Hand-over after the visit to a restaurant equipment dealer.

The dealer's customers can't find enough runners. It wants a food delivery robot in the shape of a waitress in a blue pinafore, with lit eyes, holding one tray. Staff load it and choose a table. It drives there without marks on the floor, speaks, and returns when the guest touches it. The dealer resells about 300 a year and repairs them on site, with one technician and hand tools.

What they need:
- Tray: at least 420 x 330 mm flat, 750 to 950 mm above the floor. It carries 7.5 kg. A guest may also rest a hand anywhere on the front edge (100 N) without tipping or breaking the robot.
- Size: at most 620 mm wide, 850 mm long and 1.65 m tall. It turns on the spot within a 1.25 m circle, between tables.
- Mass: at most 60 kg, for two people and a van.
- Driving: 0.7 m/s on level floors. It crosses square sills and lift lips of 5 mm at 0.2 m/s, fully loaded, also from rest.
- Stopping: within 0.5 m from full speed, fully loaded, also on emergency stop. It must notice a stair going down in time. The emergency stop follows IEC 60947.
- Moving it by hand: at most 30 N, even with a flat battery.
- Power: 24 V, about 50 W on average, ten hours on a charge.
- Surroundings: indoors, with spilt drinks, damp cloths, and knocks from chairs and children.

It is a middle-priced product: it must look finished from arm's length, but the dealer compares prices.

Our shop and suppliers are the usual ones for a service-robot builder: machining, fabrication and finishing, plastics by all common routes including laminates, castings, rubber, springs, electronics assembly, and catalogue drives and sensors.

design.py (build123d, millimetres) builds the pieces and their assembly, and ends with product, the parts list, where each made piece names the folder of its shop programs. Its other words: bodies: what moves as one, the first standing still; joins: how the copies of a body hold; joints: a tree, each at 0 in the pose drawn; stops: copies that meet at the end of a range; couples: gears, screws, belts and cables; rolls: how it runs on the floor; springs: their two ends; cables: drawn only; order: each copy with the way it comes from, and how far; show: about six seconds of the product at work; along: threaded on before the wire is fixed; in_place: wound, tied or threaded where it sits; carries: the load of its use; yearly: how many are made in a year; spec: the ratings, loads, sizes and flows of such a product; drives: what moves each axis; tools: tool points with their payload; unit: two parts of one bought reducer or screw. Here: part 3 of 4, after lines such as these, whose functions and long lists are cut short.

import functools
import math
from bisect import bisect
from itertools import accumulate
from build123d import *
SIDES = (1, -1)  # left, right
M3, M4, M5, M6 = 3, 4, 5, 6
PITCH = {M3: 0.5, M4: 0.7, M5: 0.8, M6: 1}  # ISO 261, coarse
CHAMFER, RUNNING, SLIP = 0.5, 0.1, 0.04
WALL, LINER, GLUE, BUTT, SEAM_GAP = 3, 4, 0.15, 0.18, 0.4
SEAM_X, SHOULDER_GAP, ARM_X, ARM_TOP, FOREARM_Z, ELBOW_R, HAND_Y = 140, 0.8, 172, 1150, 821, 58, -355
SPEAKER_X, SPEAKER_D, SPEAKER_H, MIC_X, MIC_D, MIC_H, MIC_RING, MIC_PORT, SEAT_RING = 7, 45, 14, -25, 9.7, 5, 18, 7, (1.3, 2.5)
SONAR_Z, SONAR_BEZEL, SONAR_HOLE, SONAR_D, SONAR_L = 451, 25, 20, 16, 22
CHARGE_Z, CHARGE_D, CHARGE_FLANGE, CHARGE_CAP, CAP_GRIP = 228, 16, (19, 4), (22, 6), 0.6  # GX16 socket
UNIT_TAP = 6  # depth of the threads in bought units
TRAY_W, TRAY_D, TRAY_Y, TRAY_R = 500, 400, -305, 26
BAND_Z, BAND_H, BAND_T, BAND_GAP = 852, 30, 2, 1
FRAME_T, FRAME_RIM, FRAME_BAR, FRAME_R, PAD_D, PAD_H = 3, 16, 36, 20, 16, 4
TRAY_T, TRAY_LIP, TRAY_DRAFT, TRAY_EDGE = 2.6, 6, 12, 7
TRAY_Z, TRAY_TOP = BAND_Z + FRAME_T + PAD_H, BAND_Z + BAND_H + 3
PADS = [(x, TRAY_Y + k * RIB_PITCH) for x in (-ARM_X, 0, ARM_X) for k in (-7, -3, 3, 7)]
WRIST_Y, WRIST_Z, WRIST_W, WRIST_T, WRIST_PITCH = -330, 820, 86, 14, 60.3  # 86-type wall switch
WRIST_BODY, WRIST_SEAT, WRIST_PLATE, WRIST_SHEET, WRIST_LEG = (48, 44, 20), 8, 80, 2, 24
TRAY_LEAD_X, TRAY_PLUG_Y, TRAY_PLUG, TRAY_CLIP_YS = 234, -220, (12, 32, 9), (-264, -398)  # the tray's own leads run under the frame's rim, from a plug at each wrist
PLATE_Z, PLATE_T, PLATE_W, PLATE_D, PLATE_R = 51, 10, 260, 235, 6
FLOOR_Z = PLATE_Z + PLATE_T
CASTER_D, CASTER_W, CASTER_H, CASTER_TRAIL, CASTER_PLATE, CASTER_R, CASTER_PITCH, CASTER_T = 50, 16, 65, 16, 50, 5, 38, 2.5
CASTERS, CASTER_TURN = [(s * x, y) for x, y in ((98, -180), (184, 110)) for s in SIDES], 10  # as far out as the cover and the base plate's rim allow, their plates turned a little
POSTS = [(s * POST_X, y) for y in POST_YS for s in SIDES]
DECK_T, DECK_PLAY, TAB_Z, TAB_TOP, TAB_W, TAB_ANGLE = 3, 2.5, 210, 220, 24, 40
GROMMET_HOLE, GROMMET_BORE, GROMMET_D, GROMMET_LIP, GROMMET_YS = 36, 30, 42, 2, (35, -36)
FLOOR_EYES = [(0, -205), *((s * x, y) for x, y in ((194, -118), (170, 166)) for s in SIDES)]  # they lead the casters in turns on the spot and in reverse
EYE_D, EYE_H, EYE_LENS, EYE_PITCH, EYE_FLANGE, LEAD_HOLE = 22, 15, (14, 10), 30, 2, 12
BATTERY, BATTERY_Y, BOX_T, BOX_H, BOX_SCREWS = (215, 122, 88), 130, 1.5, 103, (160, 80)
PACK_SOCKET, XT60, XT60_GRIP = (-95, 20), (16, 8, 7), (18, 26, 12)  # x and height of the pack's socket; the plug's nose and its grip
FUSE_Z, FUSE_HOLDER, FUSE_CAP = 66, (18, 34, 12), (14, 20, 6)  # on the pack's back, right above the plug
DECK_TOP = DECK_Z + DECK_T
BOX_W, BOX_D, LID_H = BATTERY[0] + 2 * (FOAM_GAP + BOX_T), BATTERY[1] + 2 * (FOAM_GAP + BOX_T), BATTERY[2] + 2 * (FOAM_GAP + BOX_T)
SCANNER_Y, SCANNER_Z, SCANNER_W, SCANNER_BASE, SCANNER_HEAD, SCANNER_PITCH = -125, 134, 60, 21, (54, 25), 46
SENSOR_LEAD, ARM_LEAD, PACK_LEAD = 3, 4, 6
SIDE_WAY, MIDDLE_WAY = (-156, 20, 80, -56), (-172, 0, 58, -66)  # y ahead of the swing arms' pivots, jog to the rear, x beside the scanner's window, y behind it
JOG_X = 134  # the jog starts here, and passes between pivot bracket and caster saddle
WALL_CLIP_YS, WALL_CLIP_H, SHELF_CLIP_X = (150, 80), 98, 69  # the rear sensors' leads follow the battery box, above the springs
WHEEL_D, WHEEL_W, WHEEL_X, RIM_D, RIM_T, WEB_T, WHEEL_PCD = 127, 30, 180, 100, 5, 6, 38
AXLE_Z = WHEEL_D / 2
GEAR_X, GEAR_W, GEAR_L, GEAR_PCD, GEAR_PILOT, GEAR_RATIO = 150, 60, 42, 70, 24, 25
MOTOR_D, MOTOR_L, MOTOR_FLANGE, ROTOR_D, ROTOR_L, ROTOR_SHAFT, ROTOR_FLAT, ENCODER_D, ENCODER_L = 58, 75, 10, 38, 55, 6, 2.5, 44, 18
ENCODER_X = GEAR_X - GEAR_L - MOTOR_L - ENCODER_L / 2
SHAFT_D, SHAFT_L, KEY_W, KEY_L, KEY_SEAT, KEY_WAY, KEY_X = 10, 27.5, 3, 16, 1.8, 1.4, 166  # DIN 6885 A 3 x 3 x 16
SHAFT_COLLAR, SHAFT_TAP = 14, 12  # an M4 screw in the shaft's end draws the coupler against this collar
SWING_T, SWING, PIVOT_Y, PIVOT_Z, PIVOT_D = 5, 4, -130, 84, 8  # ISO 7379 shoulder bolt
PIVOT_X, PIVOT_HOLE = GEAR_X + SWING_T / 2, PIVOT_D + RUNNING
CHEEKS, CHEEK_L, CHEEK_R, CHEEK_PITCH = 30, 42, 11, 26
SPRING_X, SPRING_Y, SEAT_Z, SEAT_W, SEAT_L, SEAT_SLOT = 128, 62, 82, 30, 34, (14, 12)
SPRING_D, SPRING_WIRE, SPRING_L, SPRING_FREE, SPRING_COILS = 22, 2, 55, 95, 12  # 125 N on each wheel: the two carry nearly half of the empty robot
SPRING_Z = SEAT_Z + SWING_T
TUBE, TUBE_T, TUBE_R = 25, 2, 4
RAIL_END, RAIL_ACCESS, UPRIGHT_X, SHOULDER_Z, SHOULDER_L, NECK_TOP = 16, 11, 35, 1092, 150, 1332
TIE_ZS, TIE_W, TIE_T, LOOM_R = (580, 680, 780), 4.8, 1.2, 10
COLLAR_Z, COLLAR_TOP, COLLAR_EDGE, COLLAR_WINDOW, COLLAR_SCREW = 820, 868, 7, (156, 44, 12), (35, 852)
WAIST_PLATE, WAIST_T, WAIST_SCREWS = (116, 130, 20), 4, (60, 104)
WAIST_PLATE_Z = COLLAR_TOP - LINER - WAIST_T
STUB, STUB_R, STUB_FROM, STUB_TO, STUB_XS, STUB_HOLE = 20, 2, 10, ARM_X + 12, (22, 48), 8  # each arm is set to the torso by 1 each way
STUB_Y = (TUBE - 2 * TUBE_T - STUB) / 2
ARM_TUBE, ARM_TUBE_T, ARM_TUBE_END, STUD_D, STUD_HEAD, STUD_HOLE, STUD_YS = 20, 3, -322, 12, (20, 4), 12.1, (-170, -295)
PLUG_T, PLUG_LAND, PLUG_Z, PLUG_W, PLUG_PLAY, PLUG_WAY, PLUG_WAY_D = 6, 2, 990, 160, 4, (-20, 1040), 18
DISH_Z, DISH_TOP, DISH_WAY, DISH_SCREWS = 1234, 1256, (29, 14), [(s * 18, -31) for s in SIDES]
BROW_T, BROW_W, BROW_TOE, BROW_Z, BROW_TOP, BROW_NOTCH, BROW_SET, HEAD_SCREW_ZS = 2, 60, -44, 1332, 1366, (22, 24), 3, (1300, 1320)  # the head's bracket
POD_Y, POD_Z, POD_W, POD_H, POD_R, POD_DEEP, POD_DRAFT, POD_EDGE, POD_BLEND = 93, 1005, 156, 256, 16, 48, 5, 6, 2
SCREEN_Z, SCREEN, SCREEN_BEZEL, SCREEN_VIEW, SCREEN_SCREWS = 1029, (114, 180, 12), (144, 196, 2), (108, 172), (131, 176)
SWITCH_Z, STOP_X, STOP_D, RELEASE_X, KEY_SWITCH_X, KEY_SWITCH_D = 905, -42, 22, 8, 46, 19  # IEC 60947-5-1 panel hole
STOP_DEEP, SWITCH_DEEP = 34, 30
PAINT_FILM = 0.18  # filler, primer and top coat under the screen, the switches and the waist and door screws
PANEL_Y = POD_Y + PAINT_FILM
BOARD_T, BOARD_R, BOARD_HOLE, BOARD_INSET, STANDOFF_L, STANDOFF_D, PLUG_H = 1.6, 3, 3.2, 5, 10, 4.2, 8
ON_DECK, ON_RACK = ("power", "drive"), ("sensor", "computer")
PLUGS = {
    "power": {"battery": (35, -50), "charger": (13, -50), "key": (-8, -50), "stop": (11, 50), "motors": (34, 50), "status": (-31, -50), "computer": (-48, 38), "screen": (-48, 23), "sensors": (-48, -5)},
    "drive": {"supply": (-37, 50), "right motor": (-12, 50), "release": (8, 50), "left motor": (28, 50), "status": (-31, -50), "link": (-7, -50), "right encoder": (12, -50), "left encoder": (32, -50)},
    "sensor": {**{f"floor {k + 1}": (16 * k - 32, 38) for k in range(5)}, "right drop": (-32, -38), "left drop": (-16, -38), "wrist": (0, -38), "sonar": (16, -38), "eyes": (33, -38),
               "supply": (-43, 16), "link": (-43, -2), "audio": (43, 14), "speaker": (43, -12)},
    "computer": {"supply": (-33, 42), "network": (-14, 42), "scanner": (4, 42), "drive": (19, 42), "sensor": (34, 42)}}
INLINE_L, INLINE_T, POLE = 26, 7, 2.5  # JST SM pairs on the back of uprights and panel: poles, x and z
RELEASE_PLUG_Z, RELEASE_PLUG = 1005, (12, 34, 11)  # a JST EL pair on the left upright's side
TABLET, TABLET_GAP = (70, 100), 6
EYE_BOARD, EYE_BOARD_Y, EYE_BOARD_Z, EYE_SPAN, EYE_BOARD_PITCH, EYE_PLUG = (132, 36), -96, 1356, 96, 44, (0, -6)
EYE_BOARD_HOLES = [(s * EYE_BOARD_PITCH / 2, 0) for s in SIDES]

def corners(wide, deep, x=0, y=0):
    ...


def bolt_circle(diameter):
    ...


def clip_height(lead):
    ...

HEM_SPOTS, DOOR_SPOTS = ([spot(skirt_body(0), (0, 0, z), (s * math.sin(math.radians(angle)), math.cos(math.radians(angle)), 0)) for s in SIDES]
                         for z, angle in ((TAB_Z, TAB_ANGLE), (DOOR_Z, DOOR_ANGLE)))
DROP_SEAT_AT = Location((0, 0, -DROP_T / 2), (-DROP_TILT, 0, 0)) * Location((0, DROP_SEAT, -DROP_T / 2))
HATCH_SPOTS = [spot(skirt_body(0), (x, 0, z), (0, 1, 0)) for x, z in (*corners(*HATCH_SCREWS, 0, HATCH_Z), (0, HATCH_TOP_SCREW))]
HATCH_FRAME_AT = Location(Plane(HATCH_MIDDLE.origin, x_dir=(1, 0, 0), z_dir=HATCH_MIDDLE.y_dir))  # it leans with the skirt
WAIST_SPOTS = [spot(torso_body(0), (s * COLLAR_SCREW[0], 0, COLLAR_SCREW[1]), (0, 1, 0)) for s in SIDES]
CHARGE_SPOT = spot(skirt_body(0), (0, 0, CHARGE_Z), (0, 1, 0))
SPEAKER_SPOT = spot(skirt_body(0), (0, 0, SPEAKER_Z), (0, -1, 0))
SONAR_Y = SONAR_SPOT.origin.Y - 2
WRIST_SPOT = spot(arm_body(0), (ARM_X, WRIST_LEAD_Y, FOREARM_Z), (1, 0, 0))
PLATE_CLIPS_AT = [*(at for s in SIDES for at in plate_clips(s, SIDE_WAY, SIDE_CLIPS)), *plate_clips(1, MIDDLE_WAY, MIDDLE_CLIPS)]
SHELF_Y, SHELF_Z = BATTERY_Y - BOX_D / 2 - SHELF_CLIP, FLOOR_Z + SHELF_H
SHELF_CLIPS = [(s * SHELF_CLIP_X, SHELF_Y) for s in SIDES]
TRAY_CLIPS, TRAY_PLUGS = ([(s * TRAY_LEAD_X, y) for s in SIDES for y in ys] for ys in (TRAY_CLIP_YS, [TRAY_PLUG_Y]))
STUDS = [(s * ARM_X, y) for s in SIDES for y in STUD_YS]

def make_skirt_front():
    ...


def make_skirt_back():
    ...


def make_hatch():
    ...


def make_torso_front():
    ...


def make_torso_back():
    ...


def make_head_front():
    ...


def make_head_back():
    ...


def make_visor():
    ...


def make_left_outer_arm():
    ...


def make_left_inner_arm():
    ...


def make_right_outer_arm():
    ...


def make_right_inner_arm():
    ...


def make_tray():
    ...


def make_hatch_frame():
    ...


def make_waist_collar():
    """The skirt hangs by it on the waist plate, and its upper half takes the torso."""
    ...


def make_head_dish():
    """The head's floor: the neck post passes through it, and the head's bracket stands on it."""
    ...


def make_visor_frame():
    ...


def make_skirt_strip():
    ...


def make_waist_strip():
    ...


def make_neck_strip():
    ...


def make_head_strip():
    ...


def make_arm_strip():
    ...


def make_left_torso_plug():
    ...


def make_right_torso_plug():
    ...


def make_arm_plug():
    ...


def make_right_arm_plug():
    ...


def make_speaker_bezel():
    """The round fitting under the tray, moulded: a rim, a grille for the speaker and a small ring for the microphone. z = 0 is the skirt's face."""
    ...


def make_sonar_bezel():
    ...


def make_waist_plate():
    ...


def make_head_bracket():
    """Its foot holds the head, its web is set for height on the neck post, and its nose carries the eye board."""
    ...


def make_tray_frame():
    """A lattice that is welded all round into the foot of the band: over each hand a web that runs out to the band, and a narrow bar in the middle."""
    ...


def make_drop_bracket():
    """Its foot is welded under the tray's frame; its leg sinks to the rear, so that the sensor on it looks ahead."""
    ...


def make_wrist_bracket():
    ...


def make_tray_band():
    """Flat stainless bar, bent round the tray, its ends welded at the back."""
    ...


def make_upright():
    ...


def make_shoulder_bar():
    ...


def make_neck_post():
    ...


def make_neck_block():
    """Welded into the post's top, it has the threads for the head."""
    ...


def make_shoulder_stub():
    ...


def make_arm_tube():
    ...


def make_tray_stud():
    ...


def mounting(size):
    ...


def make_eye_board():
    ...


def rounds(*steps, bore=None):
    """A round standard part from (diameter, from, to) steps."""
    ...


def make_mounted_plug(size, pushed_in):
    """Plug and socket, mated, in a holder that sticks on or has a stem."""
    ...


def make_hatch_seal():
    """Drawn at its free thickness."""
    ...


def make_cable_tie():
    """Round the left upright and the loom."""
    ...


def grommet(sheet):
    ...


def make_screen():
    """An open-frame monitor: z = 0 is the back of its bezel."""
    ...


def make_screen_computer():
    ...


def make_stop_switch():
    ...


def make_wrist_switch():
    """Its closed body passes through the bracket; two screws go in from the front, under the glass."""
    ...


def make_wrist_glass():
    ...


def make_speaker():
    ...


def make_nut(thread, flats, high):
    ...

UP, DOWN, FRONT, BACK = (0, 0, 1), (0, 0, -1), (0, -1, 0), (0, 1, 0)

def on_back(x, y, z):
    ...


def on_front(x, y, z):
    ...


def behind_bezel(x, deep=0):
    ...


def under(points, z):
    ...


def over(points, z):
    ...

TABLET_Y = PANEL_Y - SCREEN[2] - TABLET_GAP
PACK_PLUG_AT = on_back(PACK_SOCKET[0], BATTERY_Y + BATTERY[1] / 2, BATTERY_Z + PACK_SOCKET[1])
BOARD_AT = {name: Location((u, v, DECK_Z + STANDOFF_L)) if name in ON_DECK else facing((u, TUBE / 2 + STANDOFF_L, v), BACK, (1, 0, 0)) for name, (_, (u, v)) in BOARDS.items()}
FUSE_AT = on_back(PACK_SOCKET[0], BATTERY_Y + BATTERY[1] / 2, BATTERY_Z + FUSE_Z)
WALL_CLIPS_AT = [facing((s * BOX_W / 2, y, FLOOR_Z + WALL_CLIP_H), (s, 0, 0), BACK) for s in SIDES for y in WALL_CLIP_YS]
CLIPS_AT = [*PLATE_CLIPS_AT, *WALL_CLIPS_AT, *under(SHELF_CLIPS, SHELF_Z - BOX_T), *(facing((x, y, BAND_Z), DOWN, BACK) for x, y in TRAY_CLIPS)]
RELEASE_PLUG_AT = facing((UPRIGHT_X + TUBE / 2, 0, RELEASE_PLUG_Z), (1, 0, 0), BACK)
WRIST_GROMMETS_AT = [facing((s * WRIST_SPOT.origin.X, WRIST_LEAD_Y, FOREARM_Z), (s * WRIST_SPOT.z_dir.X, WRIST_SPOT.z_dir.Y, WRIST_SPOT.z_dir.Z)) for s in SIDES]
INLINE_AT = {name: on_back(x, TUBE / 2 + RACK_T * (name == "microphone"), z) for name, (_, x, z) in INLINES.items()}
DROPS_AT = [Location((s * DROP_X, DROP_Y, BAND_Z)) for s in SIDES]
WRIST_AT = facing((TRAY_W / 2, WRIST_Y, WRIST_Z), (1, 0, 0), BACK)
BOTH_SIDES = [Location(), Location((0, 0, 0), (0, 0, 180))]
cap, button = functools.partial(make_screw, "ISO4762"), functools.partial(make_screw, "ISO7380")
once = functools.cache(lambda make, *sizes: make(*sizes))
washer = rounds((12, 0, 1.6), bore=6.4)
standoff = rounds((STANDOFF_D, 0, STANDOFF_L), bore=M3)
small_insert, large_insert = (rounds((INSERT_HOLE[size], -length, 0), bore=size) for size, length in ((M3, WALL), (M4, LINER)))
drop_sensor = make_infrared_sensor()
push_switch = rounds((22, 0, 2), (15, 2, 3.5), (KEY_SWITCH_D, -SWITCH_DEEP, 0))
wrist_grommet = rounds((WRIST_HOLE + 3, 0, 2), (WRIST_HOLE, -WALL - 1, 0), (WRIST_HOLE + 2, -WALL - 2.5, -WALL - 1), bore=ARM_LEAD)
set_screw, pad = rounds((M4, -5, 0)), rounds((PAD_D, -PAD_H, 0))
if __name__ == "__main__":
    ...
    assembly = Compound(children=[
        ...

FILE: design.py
        *[Location((s * UPRIGHT_X, 0, 0)) * once(make_upright) for s in SIDES],  # Upright
        Location() * make_waist_plate(),  # Waist plate-1
        Location((0, 0, WAIST_PLATE_Z)) * grommet(WAIST_T),  # Waist grommet-1
        Location((0, 0, SHOULDER_Z)) * make_shoulder_bar(),  # Shoulder bar-1
        Location() * make_neck_post(),  # Neck post-1
        Location((0, -STUB_Y, 0)) * make_neck_block(),  # Neck block-1
        *[Location((0, 0, z)) * once(make_cable_tie) for z in TIE_ZS],  # Cable tie
        *[at * cap(M6, 16) for at in over(POSTS, DECK_TOP + TUBE_T)],  # Mast screw
        Location() * make_skirt_front(),  # Skirt front-1
        Location() * make_skirt_back(),  # Skirt back-1
        *[at * once(make_skirt_strip) for at in BOTH_SIDES],  # Skirt strip
        Location() * make_waist_collar(),  # Waist collar-1
        *[at * button(M4, 8) for at in over(corners(*WAIST_SCREWS), COLLAR_TOP)],  # Collar screw
        HATCH_FRAME_AT * make_hatch_frame(),  # Hatch frame-1
        HATCH_FRAME_AT * make_hatch_seal(),  # Hatch seal-1
        Location() * make_hatch(),  # Hatch-1
        *[at * large_insert for at in [Location(at.offset(-WALL - SEAM_GAP)) for at in HATCH_SPOTS + WAIST_SPOTS] + over(DISH_SCREWS, DISH_Z + LINER)],  # Shell insert
        *[Location(at) * button(M4, 8) for at in HATCH_SPOTS + [at.offset(PAINT_FILM) for at in WAIST_SPOTS]],  # Shell screw
        SPEAKER_SPOT.location * make_speaker_bezel(),  # Speaker bezel-1
        behind_bezel(SPEAKER_X) * make_speaker(),  # Speaker-1
        behind_bezel(MIC_X) * rounds((MIC_D, -MIC_H, 0)),  # Microphone-1
        Location() * make_sonar_bezel(),  # Sonar bezel-1
        on_front(0, SONAR_Y + 1, SONAR_Z) * rounds((SONAR_D, -SONAR_L, 0)),  # Ultrasonic sensor-1
        Location() * make_torso_front(),  # Torso front-1
        Location() * make_torso_back(),  # Torso back-1
        *[at * once(make_waist_strip) for at in BOTH_SIDES],  # Waist strip
        *[at * once(make_neck_strip) for at in BOTH_SIDES],  # Neck strip
        Location() * make_left_torso_plug(),  # Left torso plug-1
        Location() * make_right_torso_plug(),  # Right torso plug-1
        *[on_back(x, POD_Y, z) * small_insert for x, z in corners(*SCREEN_SCREWS, 0, SCREEN_Z)],  # Screen insert
        on_back(0, PANEL_Y, SCREEN_Z) * make_screen(),  # Touch screen-1
        *[on_back(x, PANEL_Y + SCREEN_BEZEL[2], z) * button(M3, 6) for x, z in corners(*SCREEN_SCREWS, 0, SCREEN_Z)],  # Screen screw
        on_front(0, TABLET_Y, SCREEN_Z) * make_screen_computer(),  # Screen computer-1
        *[on_front(x, TABLET_Y - BOARD_T, SCREEN_Z + z) * button(M3, 6) for x, z in mounting(TABLET)],  # Computer screw
        on_back(STOP_X, PANEL_Y, SWITCH_Z) * make_stop_switch(),  # Emergency stop-1
        on_front(STOP_X, POD_Y - WALL, SWITCH_Z) * make_nut(STOP_D, 26, 5),  # Stop nut-1
        on_back(KEY_SWITCH_X, PANEL_Y, SWITCH_Z) * push_switch,  # Power switch-1
        on_back(RELEASE_X, PANEL_Y, SWITCH_Z) * push_switch,  # Release button-1
        *[on_front(x, POD_Y - WALL, SWITCH_Z) * once(make_nut, KEY_SWITCH_D, 22, 3) for x in (KEY_SWITCH_X, RELEASE_X)],  # Switch nut
        *[Location((0, STUB_Y, SHOULDER_Z), (0, 0, 90 - 90 * s)) * once(make_shoulder_stub) for s in SIDES],  # Shoulder stub
        *[on_back(s * x, TUBE / 2, SHOULDER_Z) * washer for s in SIDES for x in STUB_XS],  # Shoulder washer
        *[on_back(s * x, TUBE / 2 + 1.6, SHOULDER_Z) * cap(M6, 16) for s in SIDES for x in STUB_XS],  # Shoulder screw
        *[Location((s * ARM_X, 0, 0)) * once(make_arm_tube) for s in SIDES],  # Arm tube
        *[at * once(make_tray_stud) for at in under(STUDS, BAND_Z)],  # Tray stud
        Location() * make_arm_plug(),  # Left arm plug-1
        Location() * make_right_arm_plug(),  # Right arm plug-1
        Location() * make_left_outer_arm(),  # Left outer arm-1
        Location() * make_left_inner_arm(),  # Left inner arm-1
        Location() * make_right_outer_arm(),  # Right outer arm-1
        Location() * make_right_inner_arm(),  # Right inner arm-1
        *[Location(((s - 1) * ARM_X, 0, 0)) * once(make_arm_strip) for s in SIDES],  # Arm strip
        *[at * wrist_grommet for at in WRIST_GROMMETS_AT],  # Wrist grommet
        Location() * make_tray_frame(),  # Tray frame-1
        *[at * once(make_mounted_plug, TRAY_PLUG, True) for at in under(TRAY_PLUGS, BAND_Z)],  # Tray plug
        Location() * make_tray_band(),  # Tray band-1
        *[at * button(M6, 12) for at in over(STUDS, BAND_Z + FRAME_T)],  # Tray screw
        *[at * pad for at in under(PADS, BAND_Z + FRAME_T)],  # Tray pad
        Location() * make_tray(),  # Tray-1
        Location() * make_wrist_bracket(),  # Wrist bracket-1
        WRIST_AT * make_wrist_switch(),  # Wrist switch-1
        *[WRIST_AT * Location((s * WRIST_PITCH / 2, 0, WRIST_SEAT)) * button(M4, 12) for s in SIDES],  # Wrist screw
        WRIST_AT * make_wrist_glass(),  # Wrist glass-1
        *[at * once(make_drop_bracket) for at in DROPS_AT],  # Drop bracket
        *[at * DROP_SEAT_AT * drop_sensor for at in DROPS_AT],  # Drop sensor
        Location() * make_head_front(),  # Head front-1
        Location() * make_head_back(),  # Head back-1
        Location() * make_head_strip(),  # Head strip-1
        Location() * make_head_dish(),  # Head dish-1
        Location() * make_head_bracket(),  # Head bracket-1
        *[at * button(M4, 6) for at in over(DISH_SCREWS, DISH_Z + LINER + BROW_T)],  # Head screw
        *[on_front(0, -TUBE / 2 - BROW_T, z) * button(M4, 8) for z in HEAD_SCREW_ZS],  # Neck screw
        *[on_front(x, EYE_BOARD_Y + STANDOFF_L, EYE_BOARD_Z) * standoff for x, _ in EYE_BOARD_HOLES],  # Eye standoff
        on_front(0, EYE_BOARD_Y, EYE_BOARD_Z) * make_eye_board(),  # Eye board-1
        *[on_front(x, EYE_BOARD_Y - BOARD_T, EYE_BOARD_Z) * button(M3, 6) for x, _ in EYE_BOARD_HOLES],  # Eye screw
        Location() * make_visor_frame(),  # Visor frame-1
        Location() * make_visor(),  # Visor-1
    ])


# Electrics
# Rail        source                                     volts   amps     feeds
# battery     LiFePO4 pack with BMS, XT60, 20 A fuse     25.6    12 peak  power board, through its 15 A fuse and the shunt of an INA238 gauge; the drive board reads it by the status lead
# charge      capped GX16 socket, 7.5 A fuse, diodes     29.6    5        the pack; the diodes keep the socket's pins dead, and block a reversed charger
# switched    3 A fuse, then the power switch            25.6    1.5      both converters, the stop loop, and the drive board's 5 V for its controller and both encoders
# stop loop   switched rail, then the stop switch        25.6    0.09     three relay coils, and the motor rail's precharge through 680 ohm
# motors      relay on the power board                   25.6    10 peak  drive board: for each motor a DRV8874 bridge, limited to 5 A (for a second at most, then 2.8 A), and a relay of its own
# 12 V        TPS5430 on the switched rail               12      2        navigation computer (the scanner hangs on its USB), screen computer (screen, microphone)
# 5 V         TPS5430 on the switched rail               5       1        gauge; sensor board: floor, drop and ultrasonic sensors, wrist switch, eye board, speaker amplifier
# The stop switch or a plugged charger drops all three relays: one cuts the motor rail, the others lift each motor off its bridge and lay it on 12 ohm of its own.
# The controller stays on and keeps count. It reads loop and rail, so it sees a welded contact, and closes the relays again only on a reset at the screen, once the rail is precharged.
# Loaded, from 0.7 m/s on a dry level floor, the relays stop the robot in 0.44 m and the drives in 0.38 m; the drop sensors warn 0.59 m ahead. It reverses at 0.15 m/s.
# It is for level floors with sills and lift lips to 5 mm, which it crosses forward at 0.2 m/s. There is no holding brake and no fan.
# One lead of each motor passes through the release button, beyond relay and resistor. While staff hold it, both motors are open, with or without power, and about 28 N push the robot.
# Let go, it brakes again. If the button's lead is broken or unplugged, the robot can't drive off, so it never runs without its brake.
# Drive and sensor board talk to the navigation computer by RS-232. Deck and panel are each tied to the circuit's ground by one plated hole and its steel standoff.
# On each board, unlike pin-outs have unlike plugs. XT30: battery; JST VH: motor rail (2 poles), charger (3), release button (4); NV: motors; Molex Micro-Fit: power switch; XA: stop switch;
# XH: 12 V (2), encoders (4), status (8), and on the sensor board eyes (2), sensors (3), sonar (4); PH: 5 V (2), RS-232 (3); EH: speaker (2), sound (3).
# Each load has a cable of its own, named below. The leads of skirt, torso and arms have spare length, and are plugged in through the hatch and the screen's window.
# Each arm has one four-core lead (5 V, ground, drop sensor, wrist switch), with a plug at the mast and one under the tray; the tray's frame comes off with its own short leads.

def cable(d, finish, *line, starts_on="chassis"):
    """A cable along a line of corners, each rounded at four diameters."""
    line = [Vector(p) for p in line]
    ways = [(b - a).normalized() for a, b in zip(line, line[1:])]
    points = [(line[0], ways[0])]
    for k, (before, after) in enumerate(zip(ways, ways[1:]), 1):
        room = min((line[k] - line[k - 1]).length * (0.95 if k == 1 else 0.48), (line[k + 1] - line[k]).length * (0.95 if k == len(ways) - 1 else 0.48))
        back = min(max(4 * d * math.tan(math.radians(before.get_angle(after)) / 2), 2 * d), room)
        points += [(line[k] - before * back, before), (line[k] + after * back, after)]
    points.append((line[-1], ways[-1]))
    return {"d": d, "finish": finish, "through": [[starts_on if k < 2 else "chassis", list(p), list(way)] for k, (p, way) in enumerate(points)]}


def plug(name, socket, level):
    """Out of a board's socket: up to z = level on the deck, back to y = level on the panel."""
    x, y, z = (BOARD_AT[name] * Location((*PLUGS[name][socket], BOARD_T + PLUG_H))).position
    return [(x, y, z), (x, y, level) if name in ON_DECK else (x, level, z)]


def ends(at, long, high, way, run=20):
    """Out of one end of a plug or holder that lies along its own y."""
    return [(at * Location((0, way * (long / 2 + out), high / 2))).position for out in (0, run)]


def inline(name, way):
    """Out of an inline plug's upper (1) or lower end."""
    return ends(INLINE_AT[name], INLINE_L, INLINE_T, way)


def riser(x, y, start, end):
    return [(x, y, start), (x, y, end)]


def loom(name, start, end):
    return riser(*LOOM[name], start, end)


def arm_way(side, grommet, tray_plug):
    """From an inline plug in a spare loop through the shoulder, down the arm beside its tube, and through the wrist's grommet to the plug under the tray."""
    x, (y, z) = side * (ARM_X + ARM_TUBE / 2 + ARM_LEAD / 2 + CHAMFER), PLUG_WAY
    wrist = [(grommet * Location((0, 0, out))).position for out in (abs(x) - WRIST_SPOT.origin.X, TRAY_LEAD_X - WRIST_SPOT.origin.X)]
    return [*inline(NAMES[side] + " arm", 1), (side * 76, 30, 1078), (side * 76, 20, 990), (side * 104, y, z), (x, y, z), (x, -8, FOREARM_Z + 75),
            (x, -22, FOREARM_Z + 22), (x, -75, FOREARM_Z), *wrist, *ends(tray_plug, *TRAY_PLUG[1:], -1)[::-1]]


def drop_way(side, tray_plug, bracket):
    """From the plug through two clips under the frame's rim, and under the wrist switch's bracket between them."""
    x, z, (rear, front) = side * TRAY_LEAD_X, BAND_Z - clip_height(SENSOR_LEAD), TRAY_CLIP_YS
    sensor = [(bracket * DROP_SEAT_AT * Location((-side * out, 0, -EYE_H / 2))).position for out in (30, EYE_D / 2)]
    return [ends(tray_plug, *TRAY_PLUG[1:], 1)[0], *((x, y, z - dip) for y, dip in ((rear + 12, 0), (rear - 10, 0), (rear - 24, WRIST_SHEET), (front + 24, WRIST_SHEET), (front + 10, 0), (front - 18, 0))),
            (sensor[0].X, front - 36, z - 6), *sensor]


def front_floor_way(eye, side, way, up):
    """Out of the base plate in a bow, through the clips ahead of the swing arms and round the scanner's window, and up through the deck's front grommet."""
    (x, y), (ahead, jog, beside, behind), z = eye, way, FLOOR_Z + clip_height(SENSOR_LEAD)
    round_saddle = [(side * JOG_X, ahead, z), (side * (JOG_X - jog), ahead + jog, z)] if jog else []
    return [*riser(x, y, PLATE_Z, FLOOR_Z + 13), (x, ahead, z), *round_saddle, (side * beside, ahead + jog, z), (side * beside, behind, z), (up[0], behind, z), *riser(*up, 150, 250), (14, 22, 254)]


def rear_floor_way(eye, side):
    """Up to the battery box's side, through its clips and under its shelf, and up through the deck's rear grommet."""
    x, z, low = side * (BOX_W / 2 + clip_height(SENSOR_LEAD)), FLOOR_Z + WALL_CLIP_H, SHELF_Z - BOX_T - clip_height(SENSOR_LEAD)
    return [*riser(*eye, PLATE_Z, FLOOR_Z + 25), (x, WALL_CLIP_YS[0] + 22, z), (x, SHELF_Y, z),
            *((side * (SHELF_CLIP_X + out), SHELF_Y, level) for out, level in ((21, z), (8, low), (-16, low))), *riser(side * 3, REAR_WAY + 11, low, 262)]


def to_screen(name, x):
    """Up the loom, and in a spare loop to the screen's computer."""
    return [(*LOOM[name], 1030), (x, 42, 1030), (x, 42, TABLET_PLUG_Z), (x, TABLET_Y - BOARD_T - PLUG_H, TABLET_PLUG_Z)]


REAR_WAY, FRONT_WAY = GROMMET_YS
BLACK, RED, GREY, BLUE = "black rubber", "red plastic", "grey plastic", "blue plastic"
OVER_BOX, UNDER_RACK, OVER_RACK, TABLET_PLUG_Z = SHELF_Z + clip_height(PACK_LEAD), 284, 535, SCREEN_Z + 6 - TABLET[1] / 2
NAMES = {1: "left", -1: "right"}
LOOM = {"stop": (-7, 7), "screen": (0, 7), "key": (7, 7), "network": (-7, 0), "audio": (0, 0), "wrist": (6, 0), "microphone": (11, 0), "right drop": (-7, -7), "eyes": (0, -7), "left drop": (3.5, -3.5), "release": (7, -7)}
FUSE_IN, FUSE_OUT = (ends(FUSE_AT, *FUSE_HOLDER[1:], way)[0] for way in (-1, 1))
TRAY_PLUGS_AT = under(TRAY_PLUGS, BAND_Z)
FLOOR_WAYS = [front_floor_way(FLOOR_EYES[0], 1, MIDDLE_WAY, (4, -47)), *(front_floor_way(eye, s, SIDE_WAY, (s * 9, -41)) for eye, s in zip(FLOOR_EYES[1:3], SIDES)),
              *(rear_floor_way(eye, s) for eye, s in zip(FLOOR_EYES[3:], SIDES))]
cables = [
    cable(PACK_LEAD, RED, (PACK_PLUG_AT * Location((0, XT60_GRIP[1] - XT60[1], XT60_GRIP[2] / 2))).position, FUSE_IN),  # battery, to its fuse
    cable(PACK_LEAD, RED, FUSE_OUT, (FUSE_OUT.X, FUSE_OUT.Y, OVER_BOX), (FUSE_OUT.X, REAR_WAY - 9, OVER_BOX), *riser(0, REAR_WAY + 1, OVER_BOX, 245), *plug("power", "battery", 245)[::-1]),  # battery
    cable(5, RED, *(CHARGE_SPOT.offset(-deep).origin for deep in (16, 34)), (0, 150, 255), *plug("power", "charger", 255)[::-1]),  # charger
    cable(5, RED, *plug("power", "motors", 265), *plug("drive", "supply", 265)[::-1]),  # motor rail
    cable(5, GREY, *plug("power", "status", 236), (-60, 100, 236), (0, 100, 236), *plug("drive", "status", 236)[::-1]),  # status: switched rail, stop loop, run, charger, gauge
    *(cable(4, BLACK, *riser(s * 70, 0, AXLE_Z + MOTOR_D / 2, 128), (s * 45, -14, 140), *riser(s * 9, REAR_WAY - 4, 140, 253 - 3 * s),
            *plug("drive", NAMES[s] + " motor", 253 - 3 * s)[::-1], starts_on=NAMES[s] + " swing arm") for s in SIDES),  # motors
    *(cable(3.5, GREY, *riser(s * ENCODER_X, 0, AXLE_Z + ENCODER_D / 2, 118), (s * ENCODER_X, 28, 132), *riser(s * 8, REAR_WAY + 6, 150, 226 - 3 * s),
            *plug("drive", NAMES[s] + " encoder", 226 - 3 * s)[::-1], starts_on=NAMES[s] + " swing arm") for s in SIDES),  # encoders
    cable(4, RED, *plug("power", "computer", 290), *plug("computer", "supply", 80)[::-1]),  # 12 V to the navigation computer
    cable(4, RED, *plug("power", "sensors", 330), *plug("sensor", "supply", 70)[::-1]),  # 5 V to the sensor board
    cable(3, GREY, *plug("drive", "link", 265), *plug("computer", "drive", 62)[::-1]),  # RS-232, drive board
    cable(3, GREY, *plug("sensor", "link", 75), *plug("computer", "sensor", 75)[::-1]),  # RS-232, sensor board
    cable(4, BLACK, (0, SCANNER_Y + SCANNER_W / 2, SCANNER_Z + 5), *riser(0, FRONT_WAY, SCANNER_Z + 5, 274), (0, 58, 274), *plug("computer", "scanner", 58)[::-1]),  # scanner
    *(cable(SENSOR_LEAD, BLACK, *way, (62, 64 - 4 * k, 285), (62, *plug("sensor", f"floor {k + 1}", 64 - 4 * k)[1][1:]), *plug("sensor", f"floor {k + 1}", 64 - 4 * k)[::-1])
      for k, way in enumerate(FLOOR_WAYS)),  # floor sensors
    cable(3, BLACK, (0, SONAR_Y + 1 + SONAR_L, SONAR_Z), (0, -125, SONAR_Z), (-120, -90, 420), (-150, 30, 420), (-80, 90, 480), *plug("sensor", "sonar", 80)[::-1]),  # ultrasonic sensor
    cable(3, BLACK, *(behind_bezel(SPEAKER_X, deep).position for deep in (SPEAKER_H, 45)), (90, -70, 600), (145, 20, 450), (90, 80, 450), *plug("sensor", "speaker", 70)[::-1]),  # speaker
    cable(3, BLACK, *(behind_bezel(MIC_X, deep).position for deep in (MIC_H, 55)), (85, -66, 595), (145, 15, 400), (85, 35, 390), *inline("microphone", -1)[::-1]),  # microphone
    cable(3, BLACK, *inline("microphone", 1), (55, 24, 520), (11, 24, OVER_RACK), (*LOOM["microphone"], OVER_RACK + 20), *to_screen("microphone", 18)),  # microphone, to the screen's computer
    *(lead for name, s, x, deep in (("stop", -1, STOP_X, STOP_DEEP), ("key", 1, KEY_SWITCH_X, SWITCH_DEEP)) for lead in (
        cable(4, RED, *plug("power", name, UNDER_RACK), (s * 7, 45, UNDER_RACK), *loom(name, UNDER_RACK, 885), (s * 12, 24, 908), *inline(name, -1)[::-1]),
        cable(4, RED, *inline(name, 1), (s * 56, 42, 998), (s * 56, 32, 935), (x, 32, SWITCH_Z), (x, PANEL_Y - deep, SWITCH_Z)))),  # stop switch, power switch
    cable(5, BLACK, *plug("drive", "release", UNDER_RACK - 8), (7, 45, UNDER_RACK - 8), *loom("release", UNDER_RACK - 8, 900), (14, -30, 930), (53, -30, 945),
          *ends(RELEASE_PLUG_AT, *RELEASE_PLUG[1:], -1)[::-1]),  # release button, four screened cores
    cable(5, BLACK, *ends(RELEASE_PLUG_AT, *RELEASE_PLUG[1:], 1), (64, 46, 1042), (64, 46, 940), (RELEASE_X, 38, SWITCH_Z), (RELEASE_X, PANEL_Y - SWITCH_DEEP, SWITCH_Z)),
    cable(4, RED, *plug("power", "screen", UNDER_RACK - 4), (0, 36, UNDER_RACK - 4), (*LOOM["screen"], UNDER_RACK - 4), *to_screen("screen", -4)),  # 12 V to the screen's computer
    cable(5, BLUE, *plug("computer", "network", 62), (-14, 62, 268), (*LOOM["network"], 268), *to_screen("network", -16)),  # network
    cable(3, GREY, *plug("sensor", "audio", 56), (43, 56, OVER_RACK - 10), (*LOOM["audio"], OVER_RACK - 10), *to_screen("audio", 7)),  # sound
    cable(1, GREY, (0, TABLET_Y - BOARD_T, SCREEN_Z + 40), (0, TABLET_Y - 9, SCREEN_Z + 40), (0, TABLET_Y - 9, SCREEN_Z + 60), (0, PANEL_Y - SCREEN[2], SCREEN_Z + 60)),  # screen ribbon

    cable(3, GREY, *plug("sensor", "eyes", 50), (25, 50, OVER_RACK), *loom("eyes", OVER_RACK, 1045), *riser(0, DISH_WAY[0], 1072, EYE_BOARD_Z + EYE_PLUG[1]),
          (0, EYE_BOARD_Y + PLUG_H, EYE_BOARD_Z + EYE_PLUG[1])),  # eye board
    *(cable(3, BLACK, *plug("sensor", name, 50), (PLUGS["sensor"][name][0], 50, OVER_RACK + rise), *loom(name, OVER_RACK + rise, 965 + rise), (s * 15, 24, 995 + rise), *inline(NAMES[s] + " arm", -1)[::-1])
      for name, s, rise in (("left drop", 1, 5), ("wrist", 1, -5), ("right drop", -1, 0))),  # to the arms' plugs
    *(cable(ARM_LEAD, BLACK, *arm_way(*each)) for each in zip(SIDES, WRIST_GROMMETS_AT, TRAY_PLUGS_AT)),  # through the arms
    *(cable(SENSOR_LEAD, BLACK, *drop_way(*each)) for each in zip(SIDES, TRAY_PLUGS_AT, DROPS_AT)),  # drop sensors
    cable(SENSOR_LEAD, BLACK, *(p + (3.5, 0, 0) for p in ends(TRAY_PLUGS_AT[0], *TRAY_PLUG[1:], 1, 12)), *((TRAY_W / 2 - 10, WRIST_Y + WRIST_BODY[0] / 2 + out, WRIST_Z + 12) for out in (25, 0))),  # wrist switch
]


def copies(name, first, last=None):
    """Copies 1 to first, or first to last."""
    return [f"{name}-{k}" for k in (range(first, last + 1) if last else range(1, first + 1))]


def put(names, way=UP, travel=40):
    return {"put": [names] if isinstance(names, str) else names, "from": list(way), "travel": travel}


def group(name, first, *steps):
    return {"group": name, "steps": [{"put": [first]}, *steps]}


def each(name, first, spots, travel=20):
    """Screws or inserts that go in square to a curved face."""
    return [put(f"{name}-{k}", at.z_dir, travel) for k, at in enumerate(spots, first)]


def made(material, finish, *names):
    return {name: {"folder": name.lower().replace(" ", "_").replace("-", "_"), "material": material, "finish": finish} for name in names}


def standard(name, *names):
    return {piece: {"bought": name} for piece in names}


def unit(name, finish, material, grams, *threads):
    return {"bought": name, "finish": finish, "material": material, "grams": grams, **({"threads": list(threads)} if threads else {})}


def thread(d, pitch, start, end, at=(0, 0), male=False):
    return {"male": male, "d": d, "pitch": pitch, "from": [*at, start], "to": [*at, end]}


def drive_unit(k, s):
    out, into = (s, 0, 0), (-s, 0, 0)
    return group(f"{NAMES[s]} drive", f"{NAMES[s].title()} swing arm-1", put(f"Pivot boss-{k}", out), put(f"Pivot bush-{2 * k - 1}", out), put(f"Pivot bush-{2 * k}", into),
                 put([f"{part}-{k}" for part in ("Gearhead", "Output shaft", "Sun gear")], into, 60), put([f"{part}-{k}" for part in ("Drive motor", "Motor rotor", "Encoder")], into),
                 put(copies("Gearhead screw", 4 * k - 3, 4 * k), out, 70),
                 put(f"Key-{k}"), put(f"Wheel coupler-{k}", out), put(f"Large washer-{k + 4}", out), put(f"Shaft screw-{k}", out), put(f"Set screw-{k}"),
                 put([f"Wheel hub-{k}", f"Tyre-{k}"], out), put(copies("Wheel screw", 4 * k - 3, 4 * k), out))


def arm(k, s):
    side = NAMES[s].title()
    return group(f"{NAMES[s]} arm", f"Arm tube-{k}", put(f"Shoulder stub-{k}"), put(copies("Tray stud", 2 * k - 1, 2 * k), UP, 50), put(f"@{NAMES[s]} outer arm", (s, 0, 0), 60),
                 put(f"@{NAMES[s]} inner arm", (-s, 0, 0), 190))


MOTOR, GEARBOX = "DC motor 24 V 50 W, 2800 rpm, 0.17 Nm at 2.8 A, 60 mm flange with 30 mm spigot, with 100-line encoder and EMI filter", "planetary gearbox 25:1, 60 mm flange, 10 mm keyed and tapped shaft in two sealed ball bearings, for 350 N radial load 30 mm from the flange"
CASTER, WHEEL, TOUCH = "50 mm plate swivel caster, 65 high, ball race, polyurethane tread, 35 kg", "127 x 30 rubber drive wheel on an aluminium hub", "86-type touch switch 5 V, lit"
STEEL, FREE, WHITE, POWDER, ZINC = "mild steel S235", "free-cutting steel 11SMnPb30", "white paint", "dark grey paint", "zinc steel"
INLINE_COPIES = [*copies("Two-pole plug", 2), "Four-pole plug-1", *copies("Five-pole plug", 2)]
CLIP_HOSTS = len(PLATE_CLIPS_AT) * ["Base plate-1"] + len(WALL_CLIPS_AT + SHELF_CLIPS) * ["Battery box-1"] + len(TRAY_CLIPS) * ["Tray frame-1"]
CASTER_NAMES = ("front left", "front right", "rear left", "rear right")

product = {
    "name": "Restaurant food delivery robot",
    "yearly": 300,
    "pieces": {
        **made("ABS", WHITE, "Base cover", "Battery door", "Skirt back", "Hatch", "Torso front", "Torso back", "Head front", "Head back", "Left outer arm", "Left inner arm", "Right outer arm", "Right inner arm"),
        **made("ABS", "#2878b4 paint", "Skirt front"),  # the pinafore's blue covers this whole half
        **made("ABS", "#161616 plastic", "Tray"),
        **made("acrylic", "#0b0b0e plastic", "Visor"),
        **made("ABS", "white plastic", "Hatch frame", "Waist collar", "Head dish", "Left torso plug", "Right torso plug", "Left arm plug", "Right arm plug"),
        **made("ABS", "white plastic", "Skirt strip", "Waist strip", "Neck strip", "Head strip", "Arm strip"),
        **made("ABS", "#222222 plastic", "Visor frame", "Speaker bezel", "Sonar bezel"),
        **made(STEEL, POWDER, "Base plate", "Ballast plate", "Caster saddle", "Waist plate", "Foot rail", "Cross rail", "Upright", "Shoulder bar", "Neck post", "Neck block", "Battery box", "Battery lid", "Scanner bracket",
               "Shoulder stub", "Arm tube", "Tray stud"),
        **made(STEEL, ZINC, "Deck", "Board panel", "Door bracket", "Head bracket", "Left swing arm", "Right swing arm", "Pivot boss", "Pivot bracket"),
        **made(FREE, ZINC, "Post", "Cover pillar", "Spring guide", "Spring cap", "Wheel coupler", "Anti-tip skid"),
        **made("stainless steel 304", "stainless steel", "Tray band", "Tray frame", "Wrist bracket", "Drop bracket"),
        **made("spring steel", "blackened steel", "Spring"),
        **made("rubber NBR", "black rubber", "Droop stop", "Bump stop"),
        **made("foam", "black rubber", "Foam strip"),
        **made("FR4", "green plastic", "Power board", "Drive board", "Sensor board", "Eye board"),
        "Caster plate": unit(CASTER, ZINC, "steel", 60), "Caster fork": unit(CASTER, ZINC, "steel", 55), "Caster wheel": unit(CASTER, "#b03020 plastic", "polyurethane", 40),
        "Gearhead": unit(GEARBOX, "aluminium", "aluminium", 420), "Sun gear": unit(GEARBOX, "steel", "steel", 7),
        "Output shaft": unit(GEARBOX, "steel", "steel", 110, thread(M4, PITCH[M4], SHAFT_L, SHAFT_L - SHAFT_TAP)),
        "Drive motor": unit(MOTOR, "black paint", "steel", 700, *(thread(M4, PITCH[M4], 0, -MOTOR_FLANGE, at) for at in bolt_circle(GEAR_PCD))),
        "Motor rotor": unit(MOTOR, "copper", "steel", 340), "Encoder": unit(MOTOR, "black plastic", "plastic", 40),
        "Wheel hub": unit(WHEEL, "aluminium", "aluminium", 210), "Tyre": unit(WHEEL, "black rubber", "rubber", 170),
        "Key": unit("parallel key DIN 6885 A 3x3x16", "steel", "steel", 1),
        "Pivot bush": unit("flanged plain bush 8x10x10, self-lubricating polymer", "#d8c890 plastic", "acetal", 1),
        "Pivot bolt": unit("shoulder screw ISO 7379 8x40 M6", "blackened steel", "steel", 24, thread(M6, 1, -CHEEKS - 2 * SWING_T, -CHEEKS - 2 * SWING_T - 11, male=True)),
        "Battery": unit("LiFePO4 battery pack 24 V 20 Ah with BMS protection, thermistor and XT60 socket", "#2050a0 plastic", "plastic", 4500),
        "Battery plug": unit("XT60 plug, angled, 30 A", "yellow plastic", "plastic", 8),
        **{f"{word}-pole plug": unit(f"JST SM plug and socket, {poles} poles, 3 A, in a self-adhesive clip", "black plastic", "plastic", 2) for word, poles in (("Two", 2), ("Four", 4), ("Five", 5))},
        "Release plug": unit("JST EL plug and socket, 4 poles, 10 A, in a self-adhesive clip", "white plastic", "plastic", 5),
        "Tray plug": unit("JST JWPF sealed plug and socket, 4 poles, 3 A, in a push-in holder", "black plastic", "plastic", 4),
        "Pack fuse": unit("inline holder with a mini blade fuse 20 A 32 V, in a self-adhesive clip", "black plastic", "plastic", 12),
        **{name: unit(f"nylon fir-tree clip for a {lead} mm lead and a 4.8 mm hole", "black plastic", "nylon", 0.5) for name, lead in (("Cable clip", SENSOR_LEAD), ("Pack lead clip", PACK_LEAD))},
        "Wrist grommet": unit("strain-relief grommet, moulded on a 4 mm lead, for an 8 mm hole", "black rubber", "rubber", 1),
        "Hatch seal": unit("self-adhesive closed-cell EPDM foam strip 8 x 3, butted at the bottom", "black rubber", "foam", 3),
        "Laser scanner": unit("2D laser scanner, 15 m, class 1, 5 V 2 W, USB", "black plastic", "plastic", 190, *(thread(M3, 0.5, 0, UNIT_TAP, at) for at in corners(SCANNER_PITCH, SCANNER_PITCH))),
        "Infrared sensor": unit("infrared proximity sensor 5 V 25 mA, flanged", "black plastic", "plastic", 12),
        "Drop sensor": unit("infrared time-of-flight distance switch, 2 m, 5 V 70 mA, flanged", "black plastic", "plastic", 14),
        "Ultrasonic sensor": unit("ultrasonic range sensor 40 kHz 5 V, 16 mm", "black plastic", "plastic", 10),
        "Navigation computer": unit("fanless x86 single-board computer 12 V 12 W, 4 GB, 32 GB, two RS-232 ports, with heat sink", "#30353a paint", "aluminium", 380),
        "Screen computer": unit("ARM single-board computer 12 V 5 W, 2 GB, 8 GB, Wi-Fi", "green plastic", "FR4", 70),
        "Touch screen": unit("8 inch capacitive open-frame touch screen 800 x 1280, 3 W", "black plastic", "glass", 420,
                             *(thread(M3, 0.5, -SCREEN[2] - TABLET_GAP, -SCREEN[2], at) for at in mounting(TABLET))),
        "Speaker": unit("loudspeaker 45 mm 8 ohm 3 W", "black paint", "steel", 45), "Microphone": unit("electret microphone 9.7 mm", "black paint", "aluminium", 1),
        "Emergency stop": unit("emergency stop button 22 mm, 40 mm mushroom, latching, normally closed, 24 V 5 A, certified to IEC 60947-5-5", "red plastic", "plastic", 45, thread(STOP_D, 1, 0, -14, male=True)),
        "Stop nut": unit("panel nut M22x1", "black plastic", "plastic", 3, thread(STOP_D, 1, 0, 5)),
        "Power switch": unit("latching push switch 19 mm, 36 V 5 A", "stainless steel", "stainless steel", 25, thread(KEY_SWITCH_D, 1, 0, -14, male=True)),
        "Release button": unit("momentary push switch 19 mm, two poles, normally closed, 36 V 5 A", "stainless steel", "stainless steel", 25, thread(KEY_SWITCH_D, 1, 0, -14, male=True)),
        "Switch nut": unit("panel nut M19x1", "nickel", "brass", 4, thread(KEY_SWITCH_D, 1, 0, 3)),
        "Charging socket": unit("GX16 3-pole panel socket 7 A", "nickel", "zinc", 14, thread(CHARGE_D, 1, 0, -11, male=True)),
        "Socket nut": unit("panel nut M16x1", "nickel", "brass", 3, thread(CHARGE_D, 1, 0, 3)),
        "Socket cap": unit("rubber dust cap for a GX16 socket, with tether", "black rubber", "rubber", 2),  # the tether is not drawn
        "Large washer": unit("washer ISO 7093 M4", ZINC, "steel", 0.8),
        "Wrist switch": unit(TOUCH, "#e4e4e4 plastic", "plastic", 90),
        "Wrist glass": unit(TOUCH, "black plastic", "glass", 30),
        **{name: unit(f"rubber grommet for a 36 mm hole in {sheet} mm sheet", "black rubber", "rubber", 4) for name, sheet in (("Grommet", DECK_T), ("Waist grommet", WAIST_T))},
        "Cable tie": unit("nylon cable tie 200 x 4.8", "black plastic", "plastic", 1),
        # Screws through metal go in with medium thread lock; those that touch ABS have a nylon patch
        **standard("ISO7380 M3x5", "Sensor screw"), **standard("ISO7380 M3x6", "Scanner screw", "Board screw", "Screen screw", "Computer screw", "Eye screw"),
        **standard("ISO7380 M4x6", "Box screw", "Lid screw", "Bracket screw", "Panel screw", "Head screw"),
        **standard("ISO7380 M4x8", "Caster screw", "Foot screw", "Collar screw", "Shell screw", "Neck screw"),
        **standard("ISO7380 M4x10", "Door screw", "Hem screw", "Shaft screw"), **standard("ISO7380 M4x12", "Wrist screw"), **standard("ISO4762 M4x55", "Gearhead screw"),
        **standard("ISO7380 M5x12", "Cover screw"), **standard("ISO4762 M5x12", "Wheel screw"), **standard("ISO4762 M5x16", "Pillar screw", "Cheek screw"), **standard("ISO4762 M5x25", "Ballast screw"),
        **standard("ISO4762 M6x12", "Cap screw"), **standard("ISO4762 M6x16", "Mast screw", "Shoulder screw"), **standard("ISO4762 M6x20", "Chassis screw", "Skid screw"),
        **standard("ISO7380 M6x12", "Tray screw"),
        **standard("ISO4026 M4x5", "Set screw"), **standard("ISO7040 M6", "Pivot nut"), **standard("ISO7089 M6", "Pivot washer", "Shoulder washer"),
        **standard("INSERT M3x3", "Screen insert"), **standard("INSERT M4x4", "Shell insert"),
        **standard("STANDOFF M3x10", "Standoff", "Eye standoff"), **standard("FOOT 16x4", "Tray pad"),
    },
    "bodies": {
        "chassis": ["Base plate-1"],
        **{body: names for k, s in enumerate(SIDES, 1) for body, names in {
            f"{NAMES[s]} swing arm": [f"{NAMES[s].title()} swing arm-1", f"Pivot boss-{k}", f"Gearhead-{k}", f"Drive motor-{k}", f"Encoder-{k}",
                                      *copies("Pivot bush", 2 * k - 1, 2 * k), *copies("Gearhead screw", 4 * k - 3, 4 * k)],
            f"{NAMES[s]} wheel": [*(f"{part}-{k}" for part in ("Output shaft", "Key", "Wheel coupler", "Set screw", "Shaft screw", "Wheel hub", "Tyre")), f"Large washer-{k + 4}",
                                  *copies("Wheel screw", 4 * k - 3, 4 * k)],
            f"{NAMES[s]} rotor": [f"Motor rotor-{k}", f"Sun gear-{k}"]}.items()},
        **{f"{name} fork": [f"Caster fork-{k}"] for k, name in enumerate(CASTER_NAMES, 1)},
        **{f"{name} caster": [f"Caster wheel-{k}"] for k, name in enumerate(CASTER_NAMES, 1)},
    },
    "joins": [
        # MIG fillets on caster saddles (from above only), mast, swing arms and arm frames; TIG on the tray's band and brackets
        *([saddle, "Base plate-1", "weld"] for saddle in copies("Caster saddle", len(CASTERS))),
        *([a, b, "weld"] for k, s in enumerate(SIDES, 1) for a, b in (
            (f"Pivot boss-{k}", f"{NAMES[s].title()} swing arm-1"), (f"Foot rail-{k}", "Cross rail-1"), (f"Upright-{k}", "Cross rail-1"), (f"Upright-{k}", "Waist plate-1"),
            (f"Upright-{k}", "Shoulder bar-1"), (f"Shoulder stub-{k}", f"Arm tube-{k}"), (f"Tray stud-{2 * k - 1}", f"Arm tube-{k}"), (f"Tray stud-{2 * k}", f"Arm tube-{k}"))),
        ["Neck post-1", "Shoulder bar-1", "weld"], ["Neck block-1", "Neck post-1", "weld"], ["Tray band-1", "Tray frame-1", "weld"],
        *([bracket, "Tray frame-1", "weld"] for bracket in ["Wrist bracket-1", *copies("Drop bracket", 2)]),
        # Methacrylate adhesive, in jigs that set collar, plugs and dish to the mast's heights; the shells' seams are filled and sanded before painting
        *([f"{a}-1", f"{b}-1", "glue"] for a, b in (
            ("Skirt front", "Skirt back"), ("Waist collar", "Skirt front"), ("Waist collar", "Skirt back"), ("Hatch frame", "Skirt back"), ("Speaker bezel", "Skirt front"),
            ("Speaker", "Speaker bezel"), ("Microphone", "Speaker bezel"), ("Sonar bezel", "Skirt front"), ("Ultrasonic sensor", "Sonar bezel"),
            ("Torso front", "Torso back"), *((f"{side} torso plug", f"Torso {half}") for side in ("Left", "Right") for half in ("front", "back")),
            *(pair for side in ("Left", "Right") for pair in ((f"{side} outer arm", f"{side} inner arm"), (f"{side} arm plug", f"{side} inner arm"))),
            ("Head front", "Head back"), ("Head dish", "Head front"), ("Head dish", "Head back"), ("Visor frame", "Head front"))),
        *([strip, f"{shell} {half}-1", "glue"] for name, shell, count in (("Skirt", "Skirt", 2), ("Waist", "Torso", 2), ("Neck", "Torso", 2), ("Head", "Head", 1))
          for strip in copies(f"{name} strip", count) for half in ("front", "back")),
        *([f"Arm strip-{k}", f"{NAMES[s].title()} {half} arm-1", "glue"] for k, s in enumerate(SIDES, 1) for half in ("outer", "inner")),
        ["Visor-1", "Visor frame-1", "glue"],  # peelable tape: a suction cup lifts the visor off eye board and neck screws
        *([pad, "Tray frame-1", "glue"] for pad in copies("Tray pad", len(PADS))),  # self-adhesive
        *([foam, f"{host}-1", "glue"] for foam, host in zip(copies("Foam strip", 10), 5 * ["Battery box"] + 3 * ["Battery lid"] + 2 * ["Base cover"])),  # self-adhesive
        *([pair, host, "glue"] for pair, host in zip(INLINE_COPIES, ("Upright-2", "Board panel-1", "Upright-1", "Upright-1", "Upright-2"))),  # self-adhesive
        ["Release plug-1", "Upright-1", "glue"], ["Pack fuse-1", "Battery-1", "glue"], ["Hatch seal-1", "Hatch frame-1", "glue"],  # self-adhesive
        # The stems of clips and holders are pushed in by thumb; their ribs are not drawn
        *([clip, host, "press"] for clip, host in zip(copies("Cable clip", len(CLIPS_AT)), CLIP_HOSTS)),
        ["Pack lead clip-1", "Battery box-1", "press"], *([pair, "Tray frame-1", "press"] for pair in copies("Tray plug", 2)),
        ["Battery plug-1", "Battery-1", "press"], ["Socket cap-1", "Charging socket-1", "press"],  # pushed on by hand
        *([f"Sun gear-{k}", f"Motor rotor-{k}", "glue"] for k in (1, 2)),  # retaining compound on the shaft's flat
        *([f"Pivot bush-{k}", f"Pivot boss-{(k + 1) // 2}", "press"] for k in range(1, 5)),  # the boss is reamed through once more after welding
        *([f"{stop} stop-{k}", f"Spring guide-{k}", "press"] for stop in ("Droop", "Bump") for k in (1, 2)),
        # The standoffs clinch themselves into the sheet
        *([standoff, host, "press"] for standoff, host in zip(copies("Standoff", 16), 8 * ["Deck-1"] + 8 * ["Board panel-1"])),
        *([standoff, "Head bracket-1", "press"] for standoff in copies("Eye standoff", 2)),
        # The inserts are knurled and melted in
        *([insert, f"{host}-1", "press"] for insert, host in zip(copies("Shell insert", 9), 5 * ["Hatch frame"] + 2 * ["Waist collar"] + 2 * ["Head dish"])),
        *([insert, "Torso back-1", "press"] for insert in copies("Screen insert", 4)),
        *([tie, "Upright-1", "tie"] for tie in copies("Cable tie", len(TIE_ZS))),
        *(["Tray-1", pad, "rests"] for pad in copies("Tray pad", len(PADS))),
    ],
    "joints": [
        *(joint for s in SIDES for joint in (
            {"name": f"{NAMES[s]} suspension", "type": "hinge", "on": "chassis", "moves": f"{NAMES[s]} swing arm", "at": [s * PIVOT_X, PIVOT_Y, PIVOT_Z], "axis": [1, 0, 0],
             "range": [-SWING, SWING]},  # the wheel droops where the floor dips
            {"name": f"{NAMES[s]} wheel", "type": "hinge", "on": f"{NAMES[s]} swing arm", "moves": f"{NAMES[s]} wheel", "at": [s * WHEEL_X, 0, AXLE_Z], "axis": [1, 0, 0]},
            {"name": f"{NAMES[s]} rotor", "type": "hinge", "on": f"{NAMES[s]} swing arm", "moves": f"{NAMES[s]} rotor", "at": [s * (GEAR_X - GEAR_L - MOTOR_L / 2), 0, AXLE_Z], "axis": [1, 0, 0]})),
        *(joint for name, (x, y) in zip(CASTER_NAMES, CASTERS) for joint in (
            {"name": f"{name} swivel", "type": "hinge", "on": "chassis", "moves": f"{name} fork", "at": [x, y, CASTER_H - 8], "axis": [0, 0, 1]},
            {"name": f"{name} caster", "type": "hinge", "on": f"{name} fork", "moves": f"{name} caster", "at": [x, y + CASTER_TRAIL, CASTER_D / 2], "axis": [1, 0, 0]})),
    ],
    "stops": [{"joint": f"{NAMES[s]} suspension", "at": way * SWING, "between": [f"{NAMES[s].title()} swing arm-1", f"{stop} stop-{k}"]}
              for k, s in enumerate(SIDES, 1) for way, stop in ((1, "Bump"), (-1, "Droop"))],
    "springs": [{"copy": f"Spring-{k}", "from": ["chassis", [s * SPRING_X, SPRING_Y, SPRING_Z + SPRING_L]], "to": [f"{NAMES[s]} swing arm", [s * SPRING_X, SPRING_Y, SPRING_Z]]}
                for k, s in enumerate(SIDES, 1)],
    "couples": [{"follows": f"{NAMES[s]} rotor", "drive": f"{NAMES[s]} wheel", "ratio": GEAR_RATIO, "between": [f"Sun gear-{k}", f"Output shaft-{k}"], "unit": True} for k, s in enumerate(SIDES, 1)],
    "drives": [{"joint": f"{NAMES[s]} wheel", "by": [f"Drive motor-{k}", f"Motor rotor-{k}"], "rated": 3.4, "peak": 6, "speed": 672, "brake": False} for k, s in enumerate(SIDES, 1)],  # 25:1 at 80 %
    "rolls": {"along": list(FRONT), "wheels": [*([f"{NAMES[s]} wheel", f"Tyre-{k}"] for k, s in enumerate(SIDES, 1)), *([f"{name} caster", f"Caster wheel-{k}"] for k, name in enumerate(CASTER_NAMES, 1))]},
    "tools": [{"on": "Tray-1", "at": [0, TRAY_Y, TRAY_Z + TRAY_T], "payload_kg": 7.5}],
    "carries": [{"on": ["Tray-1"], "newtons": 75}],
    "cables": cables,
    "order": [  # the loom is laid on the bare mast; each shell brings its own leads
        {"put": ["Base plate-1"]}, put(copies("Caster saddle", len(CASTERS))),
        put(copies("Infrared sensor", 5), DOWN), put(copies("Sensor screw", 10), DOWN), put(copies("Cable clip", 11)),
        *(put([f"Caster {part}-{k}" for part in ("plate", "fork", "wheel")], DOWN) for k in range(1, 5)), put(copies("Caster screw", 16), DOWN, 60),
        put(copies("Anti-tip skid", 4), DOWN), put(copies("Skid screw", 4)),
        put("Ballast plate-1", DOWN), put(copies("Ballast screw", 4), DOWN),
        put(copies("Pivot bracket", 2)), put(copies("Cheek screw", 4), DOWN),
        put(copies("Spring guide", 2)), put(copies("Chassis screw", 2), DOWN), put(copies("Droop stop", 2), UP, 90),
        *(step for k, s in enumerate(SIDES, 1) for step in (
            drive_unit(k, s), put(f"@{NAMES[s]} drive", UP, 150), put(f"Pivot bolt-{k}", (s, 0, 0), 60), put(f"Pivot washer-{k}", (-s, 0, 0), 20), put(f"Pivot nut-{k}", (-s, 0, 0), 20))),
        put(copies("Bump stop", 2), UP, 60), put(copies("Spring", 2), UP, 70), put(copies("Spring cap", 2)), put(copies("Cap screw", 2)),
        group("battery box", "Battery box-1", put(copies("Foam strip", 5), UP, 110), put(copies("Cable clip", 12, 13), (1, 0, 0), 20), put(copies("Cable clip", 14, 15), (-1, 0, 0), 20),
              put(copies("Cable clip", 16, 17), DOWN, 20), put("Pack lead clip-1")),
        put("@battery box", UP, 110), put(copies("Box screw", 4), UP, 110),
        put(copies("Post", 4) + copies("Cover pillar", 2)), put(copies("Chassis screw", 3, 6) + copies("Pillar screw", 2), DOWN),
        put(copies("Door bracket", 2)), put(copies("Foot screw", 4), UP, 90),
        put("Base cover-1", UP, 170), put(copies("Cover screw", 2)), put(copies("Foam strip", 9, 10)),
        group("scanner", "Scanner bracket-1", put("Laser scanner-1"), put(copies("Scanner screw", 4), DOWN, 90)), put("@scanner", DOWN, 170), put(copies("Bracket screw", 4), DOWN),
        put("Battery-1", BACK, 190), group("battery lid", "Battery lid-1", put("Foam strip-6", FRONT, 150), put(copies("Foam strip", 7, 8), DOWN, 110)), put("@battery lid", BACK, 190),
        put(copies("Lid screw", 2)), put("Pack fuse-1", BACK), put("Battery plug-1", BACK),
        group("deck", "Deck-1", put(copies("Standoff", 8), DOWN), put(copies("Grommet", 2))), put("@deck"),
        put("Battery door-1", BACK, 130), *each("Large washer", 1, DOOR_SPOTS), *each("Door screw", 1, DOOR_SPOTS),
        group("mast", "Cross rail-1", put("Foot rail-1", (1, 0, 0)), put("Foot rail-2", (-1, 0, 0)), put(copies("Upright", 2)), put("Waist plate-1", UP, 270),
              put("Shoulder bar-1"), put("Neck post-1"), put("Neck block-1", UP, 60), put("Waist grommet-1")),
        put("@mast"), put(copies("Mast screw", 4), UP, 50),
        group("panel", "Board panel-1", put(copies("Standoff", 9, 16), FRONT)), put("@panel", BACK), put(copies("Panel screw", 4), BACK),
        put(["Power board-1", "Drive board-1"]), put(copies("Board screw", 8)), put(["Sensor board-1", "Navigation computer-1"], BACK), put(copies("Board screw", 9, 16), BACK),
        put(INLINE_COPIES, BACK), put("Release plug-1", (1, 0, 0)), {"put": copies("Cable tie", len(TIE_ZS)), "in_place": "tied"},
        group("hatch frame", "Hatch frame-1", *each("Shell insert", 1, HATCH_SPOTS)), group("collar", "Waist collar-1", *each("Shell insert", 6, WAIST_SPOTS)),
        group("speaker", "Speaker bezel-1", put(["Speaker-1", "Microphone-1"], -SPEAKER_SPOT.z_dir)), group("sonar", "Sonar bezel-1", put("Ultrasonic sensor-1", BACK)),
        group("skirt", "Skirt back-1", put("Charging socket-1", CHARGE_SPOT.z_dir), put("Socket nut-1", -CHARGE_SPOT.z_dir), put("Socket cap-1", CHARGE_SPOT.z_dir),
              put("@hatch frame", FRONT, 250), put(copies("Skirt strip", 2), FRONT), put("@collar", FRONT, 120),
              put("Skirt front-1", FRONT, 130), put("@speaker", SPEAKER_SPOT.z_dir), put("@sonar", FRONT)),
        put("@skirt", UP, 1200), put(copies("Collar screw", 4)), *each("Large washer", 3, HEM_SPOTS), *each("Hem screw", 1, HEM_SPOTS),
        group("torso", "Torso back-1", put(copies("Screen insert", 4), BACK), put(["Emergency stop-1", "Power switch-1", "Release button-1"], BACK), put(["Stop nut-1", *copies("Switch nut", 2)], FRONT),
              put(copies("Waist strip", 2) + copies("Neck strip", 2), FRONT), put(["Left torso plug-1", "Right torso plug-1"], FRONT, 80), put("Torso front-1", FRONT, 80)),
        put("@torso", UP, 520), *each("Shell screw", 6, WAIST_SPOTS),
        # Each arm's lead is threaded into the open outer half up to its grommet and gets its mast plug; it is laid beside the tube and out of the shoulder before the halves are bonded
        *(step for k, s in enumerate(SIDES, 1) for step in (
            group(f"{NAMES[s]} inner arm", f"{NAMES[s].title()} inner arm-1", put(f"{NAMES[s].title()} arm plug-1", (s, 0, 0))),
            group(f"{NAMES[s]} outer arm", f"{NAMES[s].title()} outer arm-1", put(f"Arm strip-{k}", (-s, 0, 0)), put(f"Wrist grommet-{k}", Plane(WRIST_GROMMETS_AT[k - 1]).z_dir)),
            arm(k, s), put(f"@{NAMES[s]} arm", (s, 0, 0), 150))),
        put(copies("Shoulder washer", 4), BACK, 100), put(copies("Shoulder screw", 4), BACK, 100),
